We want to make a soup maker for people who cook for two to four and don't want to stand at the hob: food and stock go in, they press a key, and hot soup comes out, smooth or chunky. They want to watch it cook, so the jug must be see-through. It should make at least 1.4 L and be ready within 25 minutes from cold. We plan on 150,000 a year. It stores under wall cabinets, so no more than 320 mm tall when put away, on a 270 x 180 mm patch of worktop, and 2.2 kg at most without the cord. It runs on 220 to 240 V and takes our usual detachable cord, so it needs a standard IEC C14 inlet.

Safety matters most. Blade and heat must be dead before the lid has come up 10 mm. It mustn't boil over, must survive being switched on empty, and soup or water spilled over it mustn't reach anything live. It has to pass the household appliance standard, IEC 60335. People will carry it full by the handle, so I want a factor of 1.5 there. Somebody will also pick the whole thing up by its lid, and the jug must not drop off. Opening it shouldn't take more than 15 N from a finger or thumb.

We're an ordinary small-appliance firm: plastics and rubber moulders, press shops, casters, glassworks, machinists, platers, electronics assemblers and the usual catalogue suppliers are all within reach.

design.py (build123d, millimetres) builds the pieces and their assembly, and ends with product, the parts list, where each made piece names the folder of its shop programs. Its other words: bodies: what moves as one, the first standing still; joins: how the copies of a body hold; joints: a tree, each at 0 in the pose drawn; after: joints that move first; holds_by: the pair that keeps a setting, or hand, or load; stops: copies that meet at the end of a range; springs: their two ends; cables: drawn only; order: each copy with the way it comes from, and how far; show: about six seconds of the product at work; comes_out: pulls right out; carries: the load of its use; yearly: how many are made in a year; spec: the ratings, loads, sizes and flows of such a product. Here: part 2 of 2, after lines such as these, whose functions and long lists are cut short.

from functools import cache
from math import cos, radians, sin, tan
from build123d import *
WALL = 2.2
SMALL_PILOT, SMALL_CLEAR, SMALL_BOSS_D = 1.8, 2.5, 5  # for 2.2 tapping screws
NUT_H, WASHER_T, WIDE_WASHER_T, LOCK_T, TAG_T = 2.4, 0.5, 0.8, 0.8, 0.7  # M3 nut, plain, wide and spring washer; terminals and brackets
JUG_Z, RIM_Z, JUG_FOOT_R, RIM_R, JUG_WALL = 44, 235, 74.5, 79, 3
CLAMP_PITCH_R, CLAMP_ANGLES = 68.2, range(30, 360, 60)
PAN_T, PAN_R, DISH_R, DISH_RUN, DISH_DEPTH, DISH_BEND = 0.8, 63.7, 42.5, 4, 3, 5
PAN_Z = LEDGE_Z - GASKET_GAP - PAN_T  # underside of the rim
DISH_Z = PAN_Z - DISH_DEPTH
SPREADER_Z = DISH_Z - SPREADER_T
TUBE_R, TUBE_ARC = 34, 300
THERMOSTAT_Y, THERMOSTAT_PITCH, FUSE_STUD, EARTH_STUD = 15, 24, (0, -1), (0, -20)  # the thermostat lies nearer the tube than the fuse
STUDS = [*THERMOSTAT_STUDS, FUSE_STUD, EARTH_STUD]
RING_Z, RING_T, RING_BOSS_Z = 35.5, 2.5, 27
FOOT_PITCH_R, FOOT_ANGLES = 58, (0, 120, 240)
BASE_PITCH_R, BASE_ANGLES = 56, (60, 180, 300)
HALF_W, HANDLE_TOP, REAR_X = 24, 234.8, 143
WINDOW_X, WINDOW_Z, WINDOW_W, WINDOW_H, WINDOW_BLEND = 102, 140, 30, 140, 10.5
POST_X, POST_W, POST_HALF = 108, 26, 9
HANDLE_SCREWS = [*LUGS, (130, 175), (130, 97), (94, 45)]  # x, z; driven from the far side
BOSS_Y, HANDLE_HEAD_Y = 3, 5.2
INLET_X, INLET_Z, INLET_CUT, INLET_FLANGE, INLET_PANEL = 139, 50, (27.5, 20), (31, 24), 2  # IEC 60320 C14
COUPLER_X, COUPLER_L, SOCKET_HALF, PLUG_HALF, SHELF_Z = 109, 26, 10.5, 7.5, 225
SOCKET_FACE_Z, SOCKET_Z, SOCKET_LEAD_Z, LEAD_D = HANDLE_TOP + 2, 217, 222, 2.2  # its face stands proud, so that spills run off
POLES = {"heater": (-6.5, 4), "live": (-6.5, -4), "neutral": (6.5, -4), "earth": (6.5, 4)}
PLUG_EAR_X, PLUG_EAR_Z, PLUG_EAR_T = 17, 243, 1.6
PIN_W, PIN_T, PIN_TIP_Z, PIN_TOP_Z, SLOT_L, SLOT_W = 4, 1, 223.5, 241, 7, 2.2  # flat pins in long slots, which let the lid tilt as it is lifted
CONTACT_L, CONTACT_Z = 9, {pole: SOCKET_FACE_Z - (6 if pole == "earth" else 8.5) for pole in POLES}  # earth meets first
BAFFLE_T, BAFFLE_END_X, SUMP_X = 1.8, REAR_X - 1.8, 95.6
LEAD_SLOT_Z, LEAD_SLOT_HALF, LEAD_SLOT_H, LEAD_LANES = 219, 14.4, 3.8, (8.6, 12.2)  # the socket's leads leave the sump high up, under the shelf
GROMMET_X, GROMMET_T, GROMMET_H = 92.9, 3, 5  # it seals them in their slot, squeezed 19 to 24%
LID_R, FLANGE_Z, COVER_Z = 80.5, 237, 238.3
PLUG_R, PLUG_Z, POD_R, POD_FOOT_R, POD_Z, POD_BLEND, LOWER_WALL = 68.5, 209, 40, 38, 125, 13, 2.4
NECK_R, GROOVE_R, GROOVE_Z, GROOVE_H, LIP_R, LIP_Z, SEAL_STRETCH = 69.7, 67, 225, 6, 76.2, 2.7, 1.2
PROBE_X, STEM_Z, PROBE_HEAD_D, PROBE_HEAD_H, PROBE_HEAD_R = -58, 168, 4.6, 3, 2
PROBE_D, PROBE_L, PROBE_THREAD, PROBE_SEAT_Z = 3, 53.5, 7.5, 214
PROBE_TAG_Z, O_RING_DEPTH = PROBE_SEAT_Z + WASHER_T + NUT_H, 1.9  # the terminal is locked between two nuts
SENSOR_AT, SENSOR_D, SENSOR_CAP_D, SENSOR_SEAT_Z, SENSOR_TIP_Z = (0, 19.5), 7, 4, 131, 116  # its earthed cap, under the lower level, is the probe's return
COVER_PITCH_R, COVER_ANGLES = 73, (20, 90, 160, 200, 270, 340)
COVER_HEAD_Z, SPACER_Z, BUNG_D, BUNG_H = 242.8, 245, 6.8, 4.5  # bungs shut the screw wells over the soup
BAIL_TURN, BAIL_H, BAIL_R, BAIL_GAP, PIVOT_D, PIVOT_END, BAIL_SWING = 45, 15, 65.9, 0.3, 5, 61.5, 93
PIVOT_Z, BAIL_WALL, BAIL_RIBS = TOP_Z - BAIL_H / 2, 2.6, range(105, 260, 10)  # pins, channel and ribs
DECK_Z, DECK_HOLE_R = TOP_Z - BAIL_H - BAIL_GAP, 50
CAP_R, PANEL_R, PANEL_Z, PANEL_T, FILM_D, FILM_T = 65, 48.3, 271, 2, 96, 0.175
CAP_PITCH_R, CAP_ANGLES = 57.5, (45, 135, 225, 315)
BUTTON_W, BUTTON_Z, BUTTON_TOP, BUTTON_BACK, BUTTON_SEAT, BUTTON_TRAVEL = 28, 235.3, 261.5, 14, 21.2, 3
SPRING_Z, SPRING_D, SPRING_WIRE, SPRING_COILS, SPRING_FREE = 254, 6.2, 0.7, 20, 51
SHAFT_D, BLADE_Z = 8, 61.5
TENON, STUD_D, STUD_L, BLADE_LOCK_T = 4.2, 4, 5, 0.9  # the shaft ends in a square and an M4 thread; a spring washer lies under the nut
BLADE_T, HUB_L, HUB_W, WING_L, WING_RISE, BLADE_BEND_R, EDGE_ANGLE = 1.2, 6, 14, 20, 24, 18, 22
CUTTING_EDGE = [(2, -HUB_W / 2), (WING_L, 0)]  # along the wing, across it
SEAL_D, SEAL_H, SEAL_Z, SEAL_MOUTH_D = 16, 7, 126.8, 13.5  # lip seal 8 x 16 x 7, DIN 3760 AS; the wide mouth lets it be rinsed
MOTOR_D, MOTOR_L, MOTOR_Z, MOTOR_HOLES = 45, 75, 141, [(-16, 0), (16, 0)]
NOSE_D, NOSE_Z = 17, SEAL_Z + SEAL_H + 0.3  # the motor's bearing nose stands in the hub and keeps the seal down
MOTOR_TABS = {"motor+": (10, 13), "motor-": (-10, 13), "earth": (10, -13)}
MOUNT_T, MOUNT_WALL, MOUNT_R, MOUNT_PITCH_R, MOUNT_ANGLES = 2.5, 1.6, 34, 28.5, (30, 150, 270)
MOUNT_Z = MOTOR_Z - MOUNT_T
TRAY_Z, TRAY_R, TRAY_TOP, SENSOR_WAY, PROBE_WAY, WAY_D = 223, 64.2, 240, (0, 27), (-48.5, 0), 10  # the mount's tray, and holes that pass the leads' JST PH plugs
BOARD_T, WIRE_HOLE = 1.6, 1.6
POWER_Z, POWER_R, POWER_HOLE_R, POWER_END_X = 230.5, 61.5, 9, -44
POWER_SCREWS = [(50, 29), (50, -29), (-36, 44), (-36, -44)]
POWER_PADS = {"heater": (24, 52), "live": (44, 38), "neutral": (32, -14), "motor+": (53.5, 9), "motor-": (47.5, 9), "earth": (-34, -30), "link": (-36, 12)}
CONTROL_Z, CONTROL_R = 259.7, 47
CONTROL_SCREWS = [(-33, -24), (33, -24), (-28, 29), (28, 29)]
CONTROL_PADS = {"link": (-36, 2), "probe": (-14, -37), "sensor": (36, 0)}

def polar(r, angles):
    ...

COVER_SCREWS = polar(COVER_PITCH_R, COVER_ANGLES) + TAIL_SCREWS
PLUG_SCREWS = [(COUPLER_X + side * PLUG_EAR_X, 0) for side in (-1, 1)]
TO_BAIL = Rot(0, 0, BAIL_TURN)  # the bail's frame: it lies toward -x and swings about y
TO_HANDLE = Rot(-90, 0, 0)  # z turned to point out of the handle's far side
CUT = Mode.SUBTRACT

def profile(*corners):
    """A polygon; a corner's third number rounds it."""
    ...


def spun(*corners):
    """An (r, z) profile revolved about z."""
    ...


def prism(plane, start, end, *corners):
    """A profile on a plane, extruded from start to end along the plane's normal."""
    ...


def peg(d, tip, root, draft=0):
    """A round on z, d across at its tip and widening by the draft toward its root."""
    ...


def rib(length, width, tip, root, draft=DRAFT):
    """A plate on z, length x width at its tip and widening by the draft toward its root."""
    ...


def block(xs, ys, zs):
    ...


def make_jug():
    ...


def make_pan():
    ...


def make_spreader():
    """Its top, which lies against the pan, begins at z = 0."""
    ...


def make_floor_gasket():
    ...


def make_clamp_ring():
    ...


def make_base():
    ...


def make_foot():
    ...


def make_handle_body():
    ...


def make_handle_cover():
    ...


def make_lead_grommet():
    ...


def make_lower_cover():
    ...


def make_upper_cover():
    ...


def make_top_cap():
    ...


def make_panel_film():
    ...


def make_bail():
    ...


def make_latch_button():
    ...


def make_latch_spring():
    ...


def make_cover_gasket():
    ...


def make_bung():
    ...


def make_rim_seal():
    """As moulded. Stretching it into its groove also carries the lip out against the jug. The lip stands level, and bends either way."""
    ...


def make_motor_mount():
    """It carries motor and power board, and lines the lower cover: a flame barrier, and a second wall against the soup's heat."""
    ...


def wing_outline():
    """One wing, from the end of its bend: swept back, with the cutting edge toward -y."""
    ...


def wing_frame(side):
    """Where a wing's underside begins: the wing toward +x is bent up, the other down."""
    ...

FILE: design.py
def make_blade():
    start, end = (Vector(p) for p in CUTTING_EDGE)
    across = Plane(start, x_dir=(end - start).rotate(Axis.Z, 90), z_dir=end - start)
    with BuildPart() as wing:
        add(prism(Plane.XY, 0, BLADE_T, *wing_outline()))
        add(prism(across, 0, 2 * WING_L, (-1, -tan(radians(EDGE_ANGLE))), (5, 5 * tan(radians(EDGE_ANGLE))), (-1, 3)), mode=CUT)
    with BuildPart() as blade:
        with BuildSketch():
            Rectangle(2 * HUB_L, HUB_W)
            Rectangle(TENON + 0.1, TENON + 0.1, mode=CUT)
        extrude(amount=BLADE_T)
        for side in (1, -1):
            centre = (side * HUB_L, 0, BLADE_T + BLADE_BEND_R if side > 0 else -BLADE_BEND_R)
            with BuildSketch(Plane.YZ.offset(side * HUB_L)):
                with Locations((0, BLADE_T / 2)):
                    Rectangle(HUB_W, BLADE_T)
            revolve(axis=Axis(centre, (0, -1, 0)), revolution_arc=WING_RISE)
            add(wing_frame(side) * wing.part)
    return blade.part


def make_probe():
    with BuildPart() as probe:
        add(spun((0, -PROBE_HEAD_H), (PROBE_HEAD_D / 2, -PROBE_HEAD_H, PROBE_HEAD_R), (PROBE_HEAD_D / 2, 0), (PROBE_D / 2, 0), (PROBE_D / 2, PROBE_L), (0, PROBE_L)))
    return probe.part


# ---------------------------------------------------------------- boards
def make_power_board():
    with BuildPart() as board:
        with BuildSketch():
            Circle(POWER_R)
            Circle(POWER_HOLE_R, mode=CUT)
            with Locations((POWER_END_X - 20, 0)):
                Rectangle(40, 2 * POWER_R, mode=CUT)
            with Locations(*POWER_SCREWS):
                Circle(SMALL_CLEAR / 2, mode=CUT)
            with Locations(*[at for name, at in POWER_PADS.items() if name != "link"]):
                Circle(WIRE_HOLE / 2, mode=CUT)
        extrude(amount=BOARD_T)
    return board.part


def make_control_board():
    with BuildPart() as board:
        with BuildSketch():
            Circle(CONTROL_R)
            with Locations(*CONTROL_SCREWS):
                Circle(SMALL_CLEAR / 2, mode=CUT)
        extrude(amount=BOARD_T)
    return board.part


# ---------------------------------------------------------------- bought parts
def make_tapping_screw(d, length):
    r = 0.95 * d
    return spun((0, -length), (0.1 * d, -length), (d / 2, 0.8 * d - length), (d / 2, 0), (r, 0), (r, 0.83 * d, 0.4 * d), (0, 0.83 * d))


def make_motor_screw():
    return spun((0, -8), (2, -8), (2, 0), (4, 0), (4, 3.1, 1.6), (0, 3.1))


def make_nut():
    with BuildPart() as nut:
        with BuildSketch():
            RegularPolygon(2.75, 6, major_radius=False)
            Circle(1.5, mode=CUT)
        extrude(amount=NUT_H)
    return nut.part


def make_dome_nut():
    with BuildPart() as nut:
        with BuildSketch():
            RegularPolygon(3.5, 6, major_radius=False)
        extrude(amount=3.2)
        add(spun((0, 3.2), (3.3, 3.2), (3.3, 8, 3.1), (0, 8)))
        add(peg(STUD_D, 0, 4.8), mode=CUT)
    return nut.part


def make_weld_stud():
    return spun((0, 0), (2.25, 0), (2.25, 1), (1.5, 1), (1.5, 8), (0, 8))


def make_o_ring():
    return Torus(2.25, 0.75)


def make_ring_terminal():
    with BuildPart() as terminal:
        with BuildSketch():
            Circle(2.85)
            with Locations((2.5, 0)):
                Rectangle(5, 4)
            Circle(1.6, mode=CUT)
        extrude(amount=TAG_T)
        with Locations(Pos(0, 0, 1.65) * Rot(0, 90, 0)):
            add(peg(3.3, 4.2, 9))
    return terminal.part


def make_heating_tube():
    with BuildPart() as tube:
        with BuildSketch(Plane.XZ):
            add(Pos(TUBE_R, 0) * profile((-5.5, 0, 1), (5.5, 0, 1), (0, -10, 3)))
        revolve(axis=Axis.Z, revolution_arc=TUBE_ARC)
        with Locations(Pos(TUBE_R, 0, -3.5) * Rot(90, 0, 0), Rot(0, 0, TUBE_ARC) * Pos(TUBE_R, 0, -3.5) * Rot(-90, 0, 0)):
            add([peg(4, -1, 3), peg(2, 3, 9)])  # end plugs and pins
    return Rot(0, 0, 180 - TUBE_ARC / 2) * tube.part


def make_thermostat():
    with BuildPart() as thermostat:
        with BuildSketch():
            SlotOverall(32, 8)
            with GridLocations(THERMOSTAT_PITCH, 0, 2, 1):
                Circle(1.7, mode=CUT)
        extrude(amount=TAG_T)
        add([peg(17, 0, 2), peg(15, 2, 11)])
        with GridLocations(12, 0, 2, 1):
            add(rib(0.8, 6.3, 20, 11, 0))
    return thermostat.part


def make_thermal_fuse():
    with BuildPart() as fuse:
        add(block((-4, 4), (-4, 7), (0, TAG_T)))
        add(peg(3.4, 0, 1), mode=CUT)
        with Locations(Pos(0, 7, 2.5) * Rot(0, 90, 0)):
            add([peg(5, -7, 7), peg(1, -11, 11)])
    return fuse.part


def make_mains_inlet():
    with BuildPart() as inlet:
        with BuildSketch():
            RectangleRounded(*INLET_FLANGE, 2)
        extrude(amount=3)
        with BuildSketch():
            RectangleRounded(INLET_CUT[0] - 0.4, INLET_CUT[1] - 0.4, 2.3)
        extrude(amount=-16)
        add(prism(Plane.XY, -13.5, 3, (-12.3, -8.3), (12.3, -8.3), (12.3, 3.3), (7.3, 8.3), (-7.3, 8.3), (-12.3, 3.3)), mode=CUT)
        with Locations((-7, -2), (7, -2), (0, 2)):
            add([rib(2, 4, 1.5, -14, 0), rib(0.8, 6.3, -24, -16, 0)])
        for side in (-1, 1):
            add(prism(Plane.XZ, -4, 4, (side * 13.2, -INLET_PANEL - 0.1), (side * 14.7, -INLET_PANEL - 0.1), (side * 13.2, -INLET_PANEL - 7)))
    return inlet.part


def make_lid_socket():
    """Its leads are potted in, and each slot drains through the floor."""
    with BuildPart() as socket:
        add([rib(COUPLER_L - 2.4, 2 * PLUG_HALF - 1.4, SOCKET_FACE_Z, HANDLE_TOP, 5), rib(COUPLER_L, 2 * SOCKET_HALF, HANDLE_TOP, SHELF_Z, 0), rib(COUPLER_L, 2 * PLUG_HALF - 0.4, SHELF_Z, SOCKET_Z, 0)])
        add(rib(COUPLER_L + 3.6, 2 * SOCKET_HALF, HANDLE_TOP - WALL - 0.3, HANDLE_TOP - WALL - 2.3, 0))
        for pole, (x, y) in POLES.items():
            mouth = CONTACT_Z[pole]
            with Locations((x, y)):
                add([rib(SLOT_L, SLOT_W, mouth - CONTACT_L + 0.5, SOCKET_FACE_Z, 0), rib(SLOT_L - 1, SLOT_W, SOCKET_FACE_Z - 2, SOCKET_FACE_Z, 28)], mode=CUT)
                add([rib(PIN_W, 3.4, mouth - CONTACT_L, mouth, 0), Pos(2.7, 0) * peg(1.2, SOCKET_Z, mouth)], mode=CUT)
            with Locations(Pos(x, y, SOCKET_LEAD_Z) * TO_HANDLE):
                add(peg(LEAD_D, 0, 2 * y), mode=CUT)
    return socket.part


def make_socket_contact():
    """A fork with its mouth at z = 0."""
    half = [(1.2, 0), (PIN_T / 2, -1.3), (1.2, -4), (1.2, 0.5 - CONTACT_L)]
    with BuildPart() as contact:
        add(rib(PIN_W, 3.4, -CONTACT_L, 0, 0))
        add(prism(Plane.YZ, -PIN_W, PIN_W, *half, *[(-y, z) for y, z in half[::-1]]), mode=CUT)
    return contact.part


def make_plug_pin():
    with BuildPart() as pin:
        add([rib(PIN_W, PIN_T, PIN_TIP_Z + 1, PIN_TOP_Z, 0), rib(PIN_W - 0.8, PIN_T - 0.8, PIN_TIP_Z, PIN_TIP_Z + 1, 21.8)])
        add(rib(PIN_W + 3, PIN_T, PIN_TOP_Z - 1.5, PIN_TOP_Z, 0))  # the shoulders that the plug is moulded round
    return pin.part


def make_lid_plug():
    """Its leads are potted in."""
    top = PLUG_EAR_Z + PLUG_EAR_T
    with BuildPart() as plug:
        with BuildSketch(Plane.XY.offset(PLUG_EAR_Z)):
            SlotCenterToCenter(2 * PLUG_EAR_X, 6)
            with GridLocations(2 * PLUG_EAR_X, 0, 2, 1):
                Circle(SMALL_CLEAR / 2, mode=CUT)
        extrude(amount=PLUG_EAR_T)
        add(rib(COUPLER_L, 2 * PLUG_HALF, SOCKET_FACE_Z + 0.6, top, 0))
        with Locations(*POLES.values()):
            add([make_plug_pin(), peg(LEAD_D, PIN_TOP_Z, top)], mode=CUT)
    return plug.part

def make_motor():
    bore, nose = SHAFT_D / 2 + 0.1, NOSE_Z - MOTOR_Z
    with BuildPart() as motor:
        add(spun((bore, nose), (NOSE_D / 2, nose, 1), (NOSE_D / 2, 0), (MOTOR_D / 2, 0, 1), (MOTOR_D / 2, MOTOR_L, 1.5), (7, MOTOR_L), (7, MOTOR_L + 3), (bore, MOTOR_L + 3)))
        with Locations(*MOTOR_HOLES):
            add(peg(4, 0, 7), mode=CUT)
        with Locations(*MOTOR_TABS.values()):
            add(rib(4.8, 0.8, MOTOR_L + 5, MOTOR_L, 0))
    return motor.part


def make_motor_shaft():
    """The blade's underside is at z = 0."""
    with BuildPart() as shaft:
        add([peg(SHAFT_D, BLADE_T, MOTOR_Z + MOTOR_L + 2 - BLADE_Z), rib(TENON, TENON, 0.2, BLADE_T, 0), peg(STUD_D, -STUD_L, 0.2)])
    return shaft.part


def make_ring(inside, outside, height):
    return spun((inside / 2, 0), (outside / 2, 0), (outside / 2, height), (inside / 2, height))


def make_shaft_seal():
    """Its sprung lip faces the soup, at z = 0; grease lies between this and the second lip."""
    r, out = SHAFT_D / 2, SEAL_D / 2
    return spun((out, 0), (out, SEAL_H), (r, SEAL_H), (r, SEAL_H - 0.4), (r + 1.4, 5), (r, 2), (r + 1.6, 0.4), (r + 2.1, 0.4), (r + 2.1, 5), (out - 1.3, 5), (out - 1.3, 0))


def make_thermistor():
    tip, r = SENSOR_TIP_Z - SENSOR_SEAT_Z, SENSOR_CAP_D / 2
    return spun((0, tip), (r, tip, 1.5), (r, 1.5), (r + 1, 1.5), (r + 1, 2.5), (0, 2.5))


def make_thermistor_bush():
    """It has a flange inside the pod and a barb outside."""
    barb, bore, r = POD_Z - SENSOR_SEAT_Z, SENSOR_CAP_D / 2, SENSOR_D / 2
    return spun((bore, barb - 2), (r - 0.6, barb - 2), (r + 0.5, barb), (r, barb), (r, 0), (r + 1.5, 0), (r + 1.5, 1.5), (bore, 1.5))


def wire(body, colour, d, *points):
    """A wire through points on one body."""
    ways = [(Vector(points[min(i + 1, len(points) - 1)]) - Vector(points[max(i - 1, 0)])).normalized() for i in range(len(points))]
    return {"d": d, "finish": f"{colour} plastic", "through": [[body, list(p), [round(v, 2) for v in way]] for p, way in zip(points, ways)]}


def copies(name, count):
    return [f"{name}-{i + 1}" for i in range(count)]


def put(names, way, travel=30, **more):
    return {"put": [names] if isinstance(names, str) else names, "from": list(way), "travel": travel, **more}


if __name__ == "__main__":
    FLIP = Rot(180, 0, 0)
    short_screw, long_screw, small_screw = make_tapping_screw(2.9, 9.5), make_tapping_screw(2.9, 16), make_tapping_screw(2.2, 6.5)
    foot, nut, stud, terminal, button = make_foot(), make_nut(), make_weld_stud(), make_ring_terminal(), make_latch_button()
    lock_washer, bung = make_ring(3.1, 6.2, LOCK_T), make_bung()
    motor_screw, contact, pin = make_motor_screw(), make_socket_contact(), make_plug_pin()
    tags = [(x, y, SPREADER_Z - TAG_T - WIDE_WASHER_T * ((x, y) == EARTH_STUD)) for x, y in STUDS]
    assembly = Compound(children=[
        Location() * make_jug(),  # Jug-1
        Pos(0, 0, DISH_Z) * make_pan(),  # Pan-1
        Pos(0, 0, DISH_Z) * make_spreader(),  # Spreader-1
        Pos(0, 0, SPREADER_Z) * make_heating_tube(),  # Heating tube-1
        *[Pos(x, y, DISH_Z) * FLIP * stud for x, y in STUDS],  # Weld stud
        Pos(0, THERMOSTAT_Y, SPREADER_Z) * FLIP * make_thermostat(),  # Thermostat-1
        Pos(*FUSE_STUD, SPREADER_Z) * FLIP * make_thermal_fuse(),  # Thermal fuse-1
        Pos(*EARTH_STUD, SPREADER_Z) * FLIP * make_ring(3.2, 9, WIDE_WASHER_T),  # Earth washer-1
        Pos(*EARTH_STUD, SPREADER_Z - WIDE_WASHER_T) * FLIP * terminal,  # Earth terminal-1
        *[Pos(at) * FLIP * lock_washer for at in tags],  # Lock washer
        *[Pos(x, y, z - LOCK_T) * FLIP * Rot(0, 0, 30) * nut for x, y, z in tags],  # Heater nut
        Pos(0, 0, PAN_Z + PAN_T) * make_floor_gasket(),  # Floor gasket-1
        Pos(0, 0, RING_Z) * make_clamp_ring(),  # Clamp ring-1
        *[Pos(x, y, RING_Z) * FLIP * short_screw for x, y in polar(CLAMP_PITCH_R, CLAMP_ANGLES)],  # Ring screw
        Location() * make_base(),  # Base-1
        *[Pos(x, y, RING_BOSS_Z - WALL) * FLIP * short_screw for x, y in polar(BASE_PITCH_R, BASE_ANGLES)],  # Base screw
        *[Pos(x, y) * foot for x, y in [*polar(FOOT_PITCH_R, FOOT_ANGLES), (POST_X, 0)]],  # Foot
        Location() * make_handle_body(),  # Handle body-1
        Location() * make_handle_cover(),  # Handle cover-1
        *[Pos(x, HANDLE_HEAD_Y, z) * TO_HANDLE * long_screw for x, z in HANDLE_SCREWS],  # Handle screw
        Pos(INLET_X, 0, INLET_Z) * Rot(0, 90, 0) * make_mains_inlet(),  # Mains inlet-1
        Pos(COUPLER_X, 0) * make_lid_socket(),  # Lid socket-1
        *[Pos(COUPLER_X + x, y, CONTACT_Z[pole]) * contact for pole, (x, y) in POLES.items()],  # Socket contact
        Pos(GROMMET_X, 0, LEAD_SLOT_Z) * make_lead_grommet(),  # Lead grommet-1
        Location() * make_lower_cover(),  # Lower cover-1
        Pos(0, 0, GROOVE_Z) * make_rim_seal(),  # Rim seal-1
        Pos(0, 0, SEAL_Z) * make_shaft_seal(),  # Shaft seal-1
        Location() * make_motor_mount(),  # Motor mount-1
        *[Pos(x, y, MOTOR_Z) * short_screw for x, y in polar(MOUNT_PITCH_R, MOUNT_ANGLES)],  # Mount screw
        Pos(0, 0, MOTOR_Z) * make_motor(),  # Motor-1
        Pos(0, 0, BLADE_Z) * make_motor_shaft(),  # Motor shaft-1
        *[Pos(x, y, MOUNT_Z) * FLIP * motor_screw for x, y in MOTOR_HOLES],  # Motor screw, thread lock
        Pos(0, 0, BLADE_Z) * make_blade(),  # Blade-1
        Pos(0, 0, BLADE_Z) * FLIP * make_ring(4.1, 7.6, BLADE_LOCK_T),  # Blade washer-1
        Pos(0, 0, BLADE_Z - BLADE_LOCK_T) * FLIP * make_dome_nut(),  # Blade nut-1
        Pos(PROBE_X, 0, STEM_Z) * make_probe(),  # Probe-1
        Pos(PROBE_X, 0, PROBE_SEAT_Z - O_RING_DEPTH / 2) * make_o_ring(),  # Probe O-ring-1
        Pos(PROBE_X, 0, PROBE_SEAT_Z) * make_ring(3.2, 7, WASHER_T),  # Probe washer-1
        Pos(PROBE_X, 0, PROBE_TAG_Z) * terminal,  # Probe terminal-1
        *[Pos(PROBE_X, 0, z) * nut for z in (PROBE_TAG_Z - NUT_H, PROBE_TAG_Z + TAG_T)],  # Probe nut
        Pos(*SENSOR_AT, SENSOR_SEAT_Z) * make_thermistor(),  # Thermistor-1
        Pos(*SENSOR_AT, SENSOR_SEAT_Z) * make_thermistor_bush(),  # Thermistor bush-1
        Pos(COUPLER_X, 0) * make_lid_plug(),  # Lid plug-1
        *[Pos(COUPLER_X + x, y) * pin for x, y in POLES.values()],  # Plug pin
        *[Pos(x, y, PLUG_EAR_Z + PLUG_EAR_T) * small_screw for x, y in PLUG_SCREWS],  # Plug screw
        Pos(0, 0, POWER_Z) * make_power_board(),  # Power board-1
        *[Pos(x, y, POWER_Z + BOARD_T) * small_screw for x, y in POWER_SCREWS],  # Power board screw
        Pos(0, 0, FLANGE_Z) * make_cover_gasket(),  # Cover gasket-1
        Location() * make_upper_cover(),  # Upper cover-1
        *[Pos(x, y, COVER_HEAD_Z) * FLIP * short_screw for x, y in COVER_SCREWS],  # Cover screw
        *[Pos(x, y, RIM_Z) * bung for x, y in polar(COVER_PITCH_R, COVER_ANGLES)],  # Bung
        Location() * make_top_cap(),  # Top cap-1
        *[Pos(x, y, DECK_Z - WALL) * FLIP * short_screw for x, y in polar(CAP_PITCH_R, CAP_ANGLES)],  # Cap screw
        Pos(0, 0, CONTROL_Z) * make_control_board(),  # Control board-1
        *[Pos(x, y, CONTROL_Z) * FLIP * small_screw for x, y in CONTROL_SCREWS],  # Control board screw
        Pos(0, 0, PANEL_Z) * make_panel_film(),  # Panel film-1
        Pos(0, 0, PIVOT_Z) * TO_BAIL * make_bail(),  # Bail-1
        *[Pos(COUPLER_X, 0) * Rot(0, 0, a) * button for a in (180, 0)],  # Latch button
        Pos(COUPLER_X, -BUTTON_SEAT, SPRING_Z) * TO_HANDLE * make_latch_spring(),  # Latch spring-1
    ])

UP, DOWN, NEAR, FAR = (0, 0, 1), (0, 0, -1), (0, -1, 0), (0, 1, 0)
SHORT, LONG, SMALL = {"bought": "TAPPING 2.9x9.5"}, {"bought": "TAPPING 2.9x16"}, {"bought": "TAPPING 2.2x6.5"}
# The motor runs for short duty: bursts of 20 s, two minutes in all a program. Its own shaft carries the blade.
MOTOR = ("permanent-magnet DC motor 230 V 120 W, 12300 rpm, 45 x 75, with suppressor and thermal cut-out, sealed ball bearings, "
         "double-insulated armature, nose bearing 8 x 14 x 4 and long 8 mm shaft of 420 stainless, hardened and ground")
SOCKET, PLUG = "appliance coupler socket, 4 poles, 250 V 10 A, recessed contacts, potted leads", "appliance coupler plug, 4 flat pins, 250 V 10 A, potted leads"
SENSOR = "NTC thermistor 100k in stainless cap with earth lead and silicone bush"
TERMINAL = {"bought": "crimp ring terminal M3, bare, 0.5-1.5 mm2", "material": "copper", "finish": "tin", "grams": 0.6}
BLACK = "#232325 plastic"

# Wiring
# Heat-proof wire, with insulated flag receptacles at inlet and heater and soldered ends in the lid; drawn without them
INLET_TAB = {pole: (INLET_X - 23, y, INLET_Z + z) for pole, y, z in (("live", -2, 7), ("neutral", -2, -7), ("earth", 2, 0))}
SOCKET_LEAD = {pole: [(COUPLER_X + x, y * out, SOCKET_LEAD_Z) for out in (1.4, 2.2)] for pole, (x, y) in POLES.items()}
PLUG_LEAD = {pole: [(COUPLER_X + x, y, z) for z in (PIN_TOP_Z, PLUG_EAR_Z + 3)] for pole, (x, y) in POLES.items()}
POWER_PAD = {name: (x, y, POWER_Z + BOARD_T) for name, (x, y) in POWER_PADS.items()}
CONTROL_PAD = {name: (x, y, CONTROL_Z) for name, (x, y) in CONTROL_PADS.items()}
MOTOR_TAB = {name: (x, y, MOTOR_Z + MOTOR_L + 4) for name, (x, y) in MOTOR_TABS.items()}
FUSE_Y = FUSE_STUD[1] - 7


def socket_lead(pole):
    """Under the shelf, out of the sump by the grommet, and down the handle's front leg."""
    x, y = POLES[pole]
    bend, lane = ([(113, 12, 221), (106, 13.8, 218.5)], LEAD_LANES[1]) if x > 0 else ([(102.5, 10.4, 220.8), (100.5, 9.2, 219)], LEAD_LANES[0])
    down = [(SUMP_X + 1.5, LEAD_SLOT_Z), (GROMMET_X + 1, LEAD_SLOT_Z), (91.4, 218.2), (88, 212.5), (83.5, 204), (82.3, 192), (81.5, 140), (81, 88), (84, 70), (93, 58)]
    return SOCKET_LEAD[pole] + [(px, py if y > 0 else -py, pz) for px, py, pz in bend + [(px, lane, pz) for px, pz in down]]


JUG_WIRES = [  # each hangs in a drip loop before the inlet's tabs and before the base
    wire("jug", "brown", LEAD_D, *socket_lead("live"), (101, -8, 52), (108, -6, 50), (112, -3, 55), INLET_TAB["live"]),
    wire("jug", "blue", LEAD_D, *socket_lead("neutral"), (101, -11, 50), (106, -10, 40), (112, -6, 40), INLET_TAB["neutral"]),
    wire("jug", "green", LEAD_D, *socket_lead("earth"), (102, 11, 51), (108, 7, 45), (112, 3, 48), INLET_TAB["earth"]),
    wire("jug", "red", LEAD_D, *socket_lead("heater"), (101, 8, 49), (102, 8, 38), (98, 0.5, 33), (88, 0, 27), (72, 0, 31), (40, 6, 22), (6, THERMOSTAT_Y, SPREADER_Z - 18)),
    wire("jug", "red", LEAD_D, (-6, THERMOSTAT_Y, SPREADER_Z - 18), (-16, 8, 22), (-17, -4, 31), (-10.5, FUSE_Y, SPREADER_Z - 2.5)),
    wire("jug", "red", LEAD_D, (10.5, FUSE_Y, SPREADER_Z - 2.5), (18, -6, 34), (29, -5, 34), (33.4, -10.1, SPREADER_Z - 3.5)),
    wire("jug", "blue", LEAD_D, (33.4, 10.1, SPREADER_Z - 3.5), (45, 2, 31), (72, -4, 31), (100, -4, 27), (114, -3, 36), INLET_TAB["neutral"]),
    wire("jug", "green", LEAD_D, (8.5, EARTH_STUD[1], SPREADER_Z - WIDE_WASHER_T - 1.65), (17, -16, 32), (32, -4, 27), (72, 4, 31), (100, 4, 27), (114, 5, 40), INLET_TAB["earth"]),
]
LID_WIRES = [
    *[wire("lid", colour, LEAD_D, *PLUG_LEAD[pole], (COUPLER_X + POLES[pole][0] - 4, y, 247), (92, y, 247), (76, y, 247), *onward)
      for pole, colour, y, onward in (("heater", "red", 3.8, [(56, 26, 248), (27, 50, 244), POWER_PAD["heater"]]), ("live", "brown", -3.8, [(58, 14, 244), (45, 35, 242), POWER_PAD["live"]]),
                                      ("neutral", "blue", -6.3, [(52, -10, 246), (34, -14, 241), POWER_PAD["neutral"]]),
                                      ("earth", "green", 6.3, [(45, 2, 249), (10, -3, 243), (4, -4, 231), (7, -9, 225), MOTOR_TAB["earth"]]))],
    wire("lid", "red", 1.8, POWER_PAD["motor+"], (50, 9, 242), (12, 5, 242), (4, 4, 231), (7, 9, 225), MOTOR_TAB["motor+"]),
    wire("lid", "black", 1.8, POWER_PAD["motor-"], (43, 6, 240), (8, 2, 245), (-3, 4, 231), (-7, 9, 225), MOTOR_TAB["motor-"]),
    wire("lid", "green", 1.8, MOTOR_TAB["earth"], (2, -10, 225), (-2, -5, 231), (-8, -10, 243), (-31, -26, 243), POWER_PAD["earth"]),
    wire("lid", "green", 1.8, (*SENSOR_AT, SENSOR_SEAT_Z + 2.5), (1.5, 23, 136), (2, 27, 141), (18, 20, 180), (26, 0, 212), (18, -9, 222), MOTOR_TAB["earth"]),
    # the control board's three leads lie in service loops, so that they are plugged in with the upper cover held clear
    wire("lid", "grey", 3.5, POWER_PAD["link"], (-36, 12, 239), (-33, 19, 245), (-22, 24, 245.5), (-13, 14, 246), (-14, -2, 246), (-24, -11, 246), (-34, -7, 247), (-36, 1, 252), CONTROL_PAD["link"]),
    wire("lid", "yellow", 1.4, (PROBE_X + 8.5, 0, PROBE_TAG_Z + 1.65), (*PROBE_WAY, TRAY_Z), (-48, 3, 233), (-44, 13, 241), (-44, 24, 245), (-52, 25, 248), (-56, 10, 248), (-52, -14, 248),
         (-38, -32, 249), (-19, -37, 251), CONTROL_PAD["probe"]),
    *[wire("lid", "white", 1.2, (side - 1, SENSOR_AT[1], SENSOR_SEAT_Z + 2.5), (side - 1, 23, 136), (side - 1, 27, 141), (side - 1, 27, 212), (side, 16, 224), (side, 6, 231),
           *[(x + side, y, 252 - side) for x, y in ((-6, 2), (-12, -12), (-2, -25), (18, -22), (32, -8))], (side + 36, 0, CONTROL_Z))
      for side in (-0.7, 0.7)],
]

product = {
    "name": "Soup maker",
    "yearly": 150000,
    "pieces": {
        "Jug": {"folder": "jug", "material": "copolyester", "finish": "clear"},
        "Pan": {"folder": "pan", "material": "stainless steel 304", "finish": "dark grey paint"},  # non-stick PTFE on the top only, baked on after the braze
        "Spreader": {"folder": "spreader", "material": "copper", "finish": "copper"},  # the furnace brazes no aluminium to stainless
        "Floor gasket": {"folder": "floor_gasket", "material": "silicone", "finish": "dark grey rubber"},
        "Clamp ring": {"folder": "clamp_ring", "material": "PBT-GF30 V0", "finish": BLACK},
        "Base": {"folder": "base", "material": "PP V0", "finish": BLACK},
        "Foot": {"folder": "foot", "material": "silicone", "finish": "black rubber"},
        "Handle body": {"folder": "handle_body", "material": "PP V0", "finish": BLACK},
        "Handle cover": {"folder": "handle_cover", "material": "PP V0", "finish": BLACK},
        "Lead grommet": {"folder": "lead_grommet", "material": "silicone", "finish": "black rubber"},
        "Lower cover": {"folder": "lower_cover", "material": "PP", "finish": BLACK},  # food grade; the motor mount lines it under motor and board
        "Upper cover": {"folder": "upper_cover", "material": "ABS V0", "finish": BLACK},
        "Top cap": {"folder": "top_cap", "material": "ABS V0", "finish": BLACK},
        "Panel film": {"folder": "panel_film", "material": "PET", "finish": "clear"},  # self-adhesive; its print is left off
        "Bail": {"folder": "bail", "material": "ABS", "finish": BLACK},
        "Latch button": {"folder": "latch_button", "material": "acetal (POM)", "finish": BLACK},
        "Latch spring": {"folder": "latch_spring", "material": "stainless steel 304", "finish": "stainless steel"},  # hard-drawn spring wire
        "Cover gasket": {"folder": "cover_gasket", "material": "foam", "finish": "black rubber"},  # closed-cell silicone sponge
        "Bung": {"folder": "bung", "material": "silicone", "finish": "black rubber"},
        "Rim seal": {"folder": "rim_seal", "material": "silicone", "finish": "#f0f0f0 plastic"},  # translucent rubber
        "Motor mount": {"folder": "motor_mount", "material": "PBT-GF30 V0", "finish": BLACK},
        "Blade": {"folder": "blade", "material": "stainless steel 304", "finish": "stainless steel"},
        "Probe": {"folder": "probe", "material": "stainless steel 304", "finish": "stainless steel",
                  "threads": [{"male": True, "d": PROBE_D, "pitch": 0.5, "from": [0, 0, PROBE_L - PROBE_THREAD], "to": [0, 0, PROBE_L]}]},
        "Power board": {"folder": "power_board", "material": "FR4", "finish": "green plastic"},
        "Control board": {"folder": "control_board", "material": "FR4", "finish": "black plastic"},
        "Heating tube": {"bought": "tubular heating element 230 V 1000 W, 53 ohm, arc 68, for brazing", "material": "stainless steel", "finish": "stainless steel", "grams": 70},
        "Thermostat": {"bought": "snap-disc thermostat 140 C 250 V 10 A, opens when hot, fixed bracket", "material": "phenolic", "finish": "black plastic", "grams": 6},
        "Thermal fuse": {"bought": "thermal fuse 230 C 10 A 250 V, sleeved, with clip", "material": "steel", "finish": "zinc steel", "grams": 3},
        "Weld stud": {"bought": "weld stud M3 x 8, ISO 13918 PT, stainless A2", "material": "stainless steel", "finish": "stainless steel", "grams": 0.5,
                      "threads": [{"male": True, "d": 3, "pitch": 0.5, "from": [0, 0, 2], "to": [0, 0, 8]}]},
        "Mains inlet": {"bought": "IEC appliance inlet C14, 10 A, snap-in, 2 mm panel", "material": "pa6", "finish": "black plastic", "grams": 11},  # its brass pins are drawn in one with it
        "Lid socket": {"bought": SOCKET, "material": "pa6", "finish": "black plastic", "grams": 9},
        "Socket contact": {"bought": SOCKET, "material": "brass", "finish": "brass", "grams": 0.45},

        "Lid plug": {"bought": PLUG, "material": "pa6", "finish": "black plastic", "grams": 4},
        "Plug pin": {"bought": PLUG, "material": "brass", "finish": "brass", "grams": 0.6},
        "Motor": {"bought": MOTOR, "material": "steel", "finish": "zinc steel", "grams": 450,
                  "threads": [{"male": False, "d": 4, "pitch": 0.7, "from": [x, y, 0], "to": [x, y, 7]} for x, y in MOTOR_HOLES]},
        "Motor shaft": {"bought": MOTOR, "material": "stainless steel 420", "finish": "stainless steel", "grams": 61,
                        "threads": [{"male": True, "d": STUD_D, "pitch": 0.7, "from": [0, 0, 0.2], "to": [0, 0, -STUD_L]}]},
        "Blade washer": {"bought": "spring lock washer M4, DIN 127 B, 4.1 x 7.6 x 0.9, stainless A2", "material": "stainless steel", "finish": "stainless steel", "grams": 0.2},
        "Blade nut": {"bought": "DIN1587 M4", "material": "stainless steel", "finish": "stainless steel"},
        "Shaft seal": {"bought": "rotary shaft seal 8 x 16 x 7, type AS (two lips), food-grade FKM, stainless spring", "material": "rubber FKM", "finish": "black rubber", "grams": 2.5},
        "Thermistor": {"bought": SENSOR, "material": "stainless steel", "finish": "stainless steel", "grams": 1.5},
        "Thermistor bush": {"bought": SENSOR, "material": "silicone", "finish": "black rubber", "grams": 0.5},
        "Probe O-ring": {"bought": "ORING 3x1.5", "material": "silicone"},
        "Earth terminal": TERMINAL, "Probe terminal": TERMINAL,
        "Heater nut": {"bought": "ISO4032 M3"}, "Probe nut": {"bought": "ISO4032 M3"}, "Probe washer": {"bought": "ISO7089 M3"},
        "Earth washer": {"bought": "large or penny washer ISO7093 M3, 9 x 0.8, zinc steel", "material": "zinc steel", "finish": "zinc steel", "grams": 0.3},  # bridges the stud's hole
        "Lock washer": {"bought": "spring lock washer M3, DIN 127 B, 3.1 x 6.2 x 0.8", "material": "zinc steel", "finish": "zinc steel", "grams": 0.1},
        "Motor screw, thread lock": {"bought": "ISO7045 M4x8"},
        "Ring screw": SHORT, "Base screw": SHORT, "Mount screw": SHORT, "Cap screw": SHORT, "Cover screw": SHORT, "Handle screw": LONG,
        "Plug screw": SMALL, "Power board screw": SMALL, "Control board screw": SMALL,
    },
    "bodies": {
        "jug": ["Jug-1"],
        "lid": ["Lower cover-1", "Upper cover-1", "Top cap-1", "Panel film-1", "Cover gasket-1", "Rim seal-1", "Shaft seal-1", "Motor mount-1", "Motor-1",
                "Probe-1", "Probe O-ring-1", "Probe washer-1", "Probe terminal-1", *copies("Probe nut", 2), "Thermistor-1", "Thermistor bush-1", "Lid plug-1", "Power board-1", "Control board-1", "Latch spring-1",
                *copies("Mount screw", 3), *copies("Motor screw, thread lock", 2), *copies("Plug pin", 4), *copies("Plug screw", 2),
                *copies("Power board screw", 4), *copies("Control board screw", 4), *copies("Cover screw", len(COVER_SCREWS)), *copies("Bung", 6), *copies("Cap screw", 4)],
        "rotor": ["Motor shaft-1", "Blade-1", "Blade washer-1", "Blade nut-1"],
        "bail": ["Bail-1"],
        "near button": ["Latch button-1"],
        "far button": ["Latch button-2"],
    },
    "joins": [
        ["Spreader-1", "Pan-1", "braze"], ["Heating tube-1", "Spreader-1", "braze"],
        *[[s, "Pan-1", "weld"] for s in copies("Weld stud", 4)],
        *[[f, "Base-1", "snap"] for f in copies("Foot", 3)],
        ["Shaft seal-1", "Lower cover-1", "press"], ["Thermistor bush-1", "Lower cover-1", "press"],
        ["Rim seal-1", "Lower cover-1", "press"],  # stretched into its groove
        *[[b, "Lower cover-1", "press"] for b in copies("Bung", 6)],
        ["Panel film-1", "Top cap-1", "glue"],
        ["Blade nut-1", "Motor shaft-1", "glue"],  # food-grade anaerobic thread lock, good to 150 C
    ],
    "joints": [
        # the hooks hold the lid while it is shut, and a hand only once it is lifted
        {"name": "lift", "type": "slide", "on": "jug", "moves": "lid", "at": [0, 0, RIM_Z], "axis": UP, "range": [0, 190], "comes_out": True, "holds_by": "hand",
         "after": {"near latch": BUTTON_TRAVEL, "far latch": BUTTON_TRAVEL}},
        {"name": "spin", "type": "hinge", "on": "lid", "moves": "rotor", "at": [0, 0, MOTOR_Z], "axis": DOWN},
        {"name": "swing", "type": "hinge", "on": "lid", "moves": "bail", "at": [0, 0, PIVOT_Z], "axis": [*polar(1, [BAIL_TURN + 90])[0], 0], "range": [0, BAIL_SWING], "holds_by": "hand"},
        {"name": "near latch", "type": "slide", "on": "lid", "moves": "near button", "at": [COUPLER_X, -BUTTON_SEAT, SPRING_Z], "axis": FAR, "range": [0, BUTTON_TRAVEL]},
        {"name": "far latch", "type": "slide", "on": "lid", "moves": "far button", "at": [COUPLER_X, BUTTON_SEAT, SPRING_Z], "axis": NEAR, "range": [0, BUTTON_TRAVEL]},
    ],
    "stops": [
        {"joint": "lift", "at": 0, "between": ["Lower cover-1", "Jug-1"]},
        *[{"joint": "swing", "at": at, "between": ["Bail-1", "Upper cover-1"]} for at in (0, BAIL_SWING)],
        *[{"joint": joint, "at": at, "between": [name, cover]} for joint, name in (("near latch", "Latch button-1"), ("far latch", "Latch button-2"))
          for at, cover in ((0, "Upper cover-1"), (BUTTON_TRAVEL, "Lower cover-1"))],
    ],
    "springs": [{"copy": "Latch spring-1", "from": ["near button", [COUPLER_X, -BUTTON_SEAT, SPRING_Z]], "to": ["far button", [COUPLER_X, BUTTON_SEAT, SPRING_Z]]}],
    "cables": JUG_WIRES + LID_WIRES,
    "order": [
        {"group": "drive", "steps": [{"put": ["Motor mount-1"]}, put(["Motor-1", "Motor shaft-1"], UP, 190), put(copies("Motor screw, thread lock", 2), DOWN, 90)]},
        {"group": "top", "steps": [
            {"put": ["Upper cover-1"]}, put("Bail-1", UP),
            {"group": "panel", "steps": [{"put": ["Top cap-1"]}, put("Control board-1", DOWN), put(copies("Control board screw", 4), DOWN), put("Panel film-1", UP)]},
            put("@panel", UP), put(copies("Cap screw", 4), DOWN),
            {"group": "latch", "steps": [{"put": ["Latch button-1"]}, put("Latch spring-1", FAR, 50), put("Latch button-2", FAR)]},
            put("@latch", DOWN, 40)]},
        {"put": ["Lower cover-1"]},
        put("Shaft seal-1", UP, 130), put(["Thermistor-1", "Thermistor bush-1"], UP, 130),
        put("Probe-1", DOWN, 100), put("Probe O-ring-1", UP, 40), *[put(f"Probe {name}", UP, 40) for name in ("washer-1", "nut-1", "terminal-1", "nut-2")],
        # the shaft passes the seal in a fitting sleeve
        put("@drive", UP, 190), put(copies("Mount screw", 3), UP, 120), put("Blade-1", DOWN), put("Blade washer-1", DOWN), put("Blade nut-1", DOWN),
        put(["Lid plug-1", *copies("Plug pin", 4)], UP), put(copies("Plug screw", 2), UP), put("Power board-1", UP, 40), put(copies("Power board screw", 4), UP),
        put("Cover gasket-1", UP), put("@top", UP, 40), put(copies("Cover screw", len(COVER_SCREWS)), DOWN), put(copies("Bung", 6), DOWN), put("Rim seal-1", DOWN, 180),
        {"group": "jug", "steps": [
            {"group": "heater", "steps": [
                {"put": ["Pan-1"]}, put(copies("Weld stud", 4), DOWN), put("Spreader-1", DOWN), put("Heating tube-1", DOWN),
                put(["Thermostat-1", "Thermal fuse-1", "Earth washer-1"], DOWN), put("Earth terminal-1", DOWN), put(copies("Lock washer", 4), DOWN), put(copies("Heater nut", 4), DOWN)]},
            {"put": ["Jug-1"]}, put("Floor gasket-1", DOWN), put("@heater", DOWN), put("Clamp ring-1", DOWN, 40), put(copies("Ring screw", 6), DOWN),
            put("Base-1", DOWN, 50), put(copies("Base screw", 3), DOWN, 40), put(copies("Foot", 3), DOWN),
            put("Handle body-1", NEAR, 90), put(["Mains inlet-1", "Foot-4"], FAR, 90), put(["Lid socket-1", *copies("Socket contact", 4)], FAR, 90),
            put("Lead grommet-1", FAR, 90), put("Handle cover-1", FAR, 90), put(copies("Handle screw", 5), FAR, 90)]},
        # the lid goes onto the jug, and the hooks' ramps push the buttons aside
        put("@jug", DOWN, 190, aside={"Latch button-1": [0, BUTTON_TRAVEL, 0], "Latch button-2": [0, -BUTTON_TRAVEL, 0]}),
    ],
    "show": [
        {"light": True, "seconds": 0.5},
        {"move": {"spin": 1800}, "seconds": 2, "steady": True},
        {"light": False, "seconds": 0.2},
        {"move": {"swing": 90}, "seconds": 0.8},
        {"move": {"near latch": BUTTON_TRAVEL, "far latch": BUTTON_TRAVEL}, "seconds": 0.5},
        {"move": {"lift": 185}, "seconds": 2},
    ],
    "carries": [{"on": ["Pan-1"], "newtons": 17}],
    "spec": {
        "size": [237, 161, 273],
        "grams": 1900,  # without the cord
        "volts": 230, "watts": 1000, "rpm": 12300, "hot": {"Heating tube-1": 200},
        "ambient": 70,  # the air in the lid at the end of a program
        "loads": [{"on": "Handle body-1", "newtons": 40, "way": UP, "at": [WINDOW_X, -8, WINDOW_Z + WINDOW_H / 2]}, {"joint": "spin", "newton_metres": 0.5}],  # the motor stalled
        "flows": [{"of": "steam", "in": [-50, 20, 190], "out": [-84, 0, 234], "bore": 5}],
    },
}
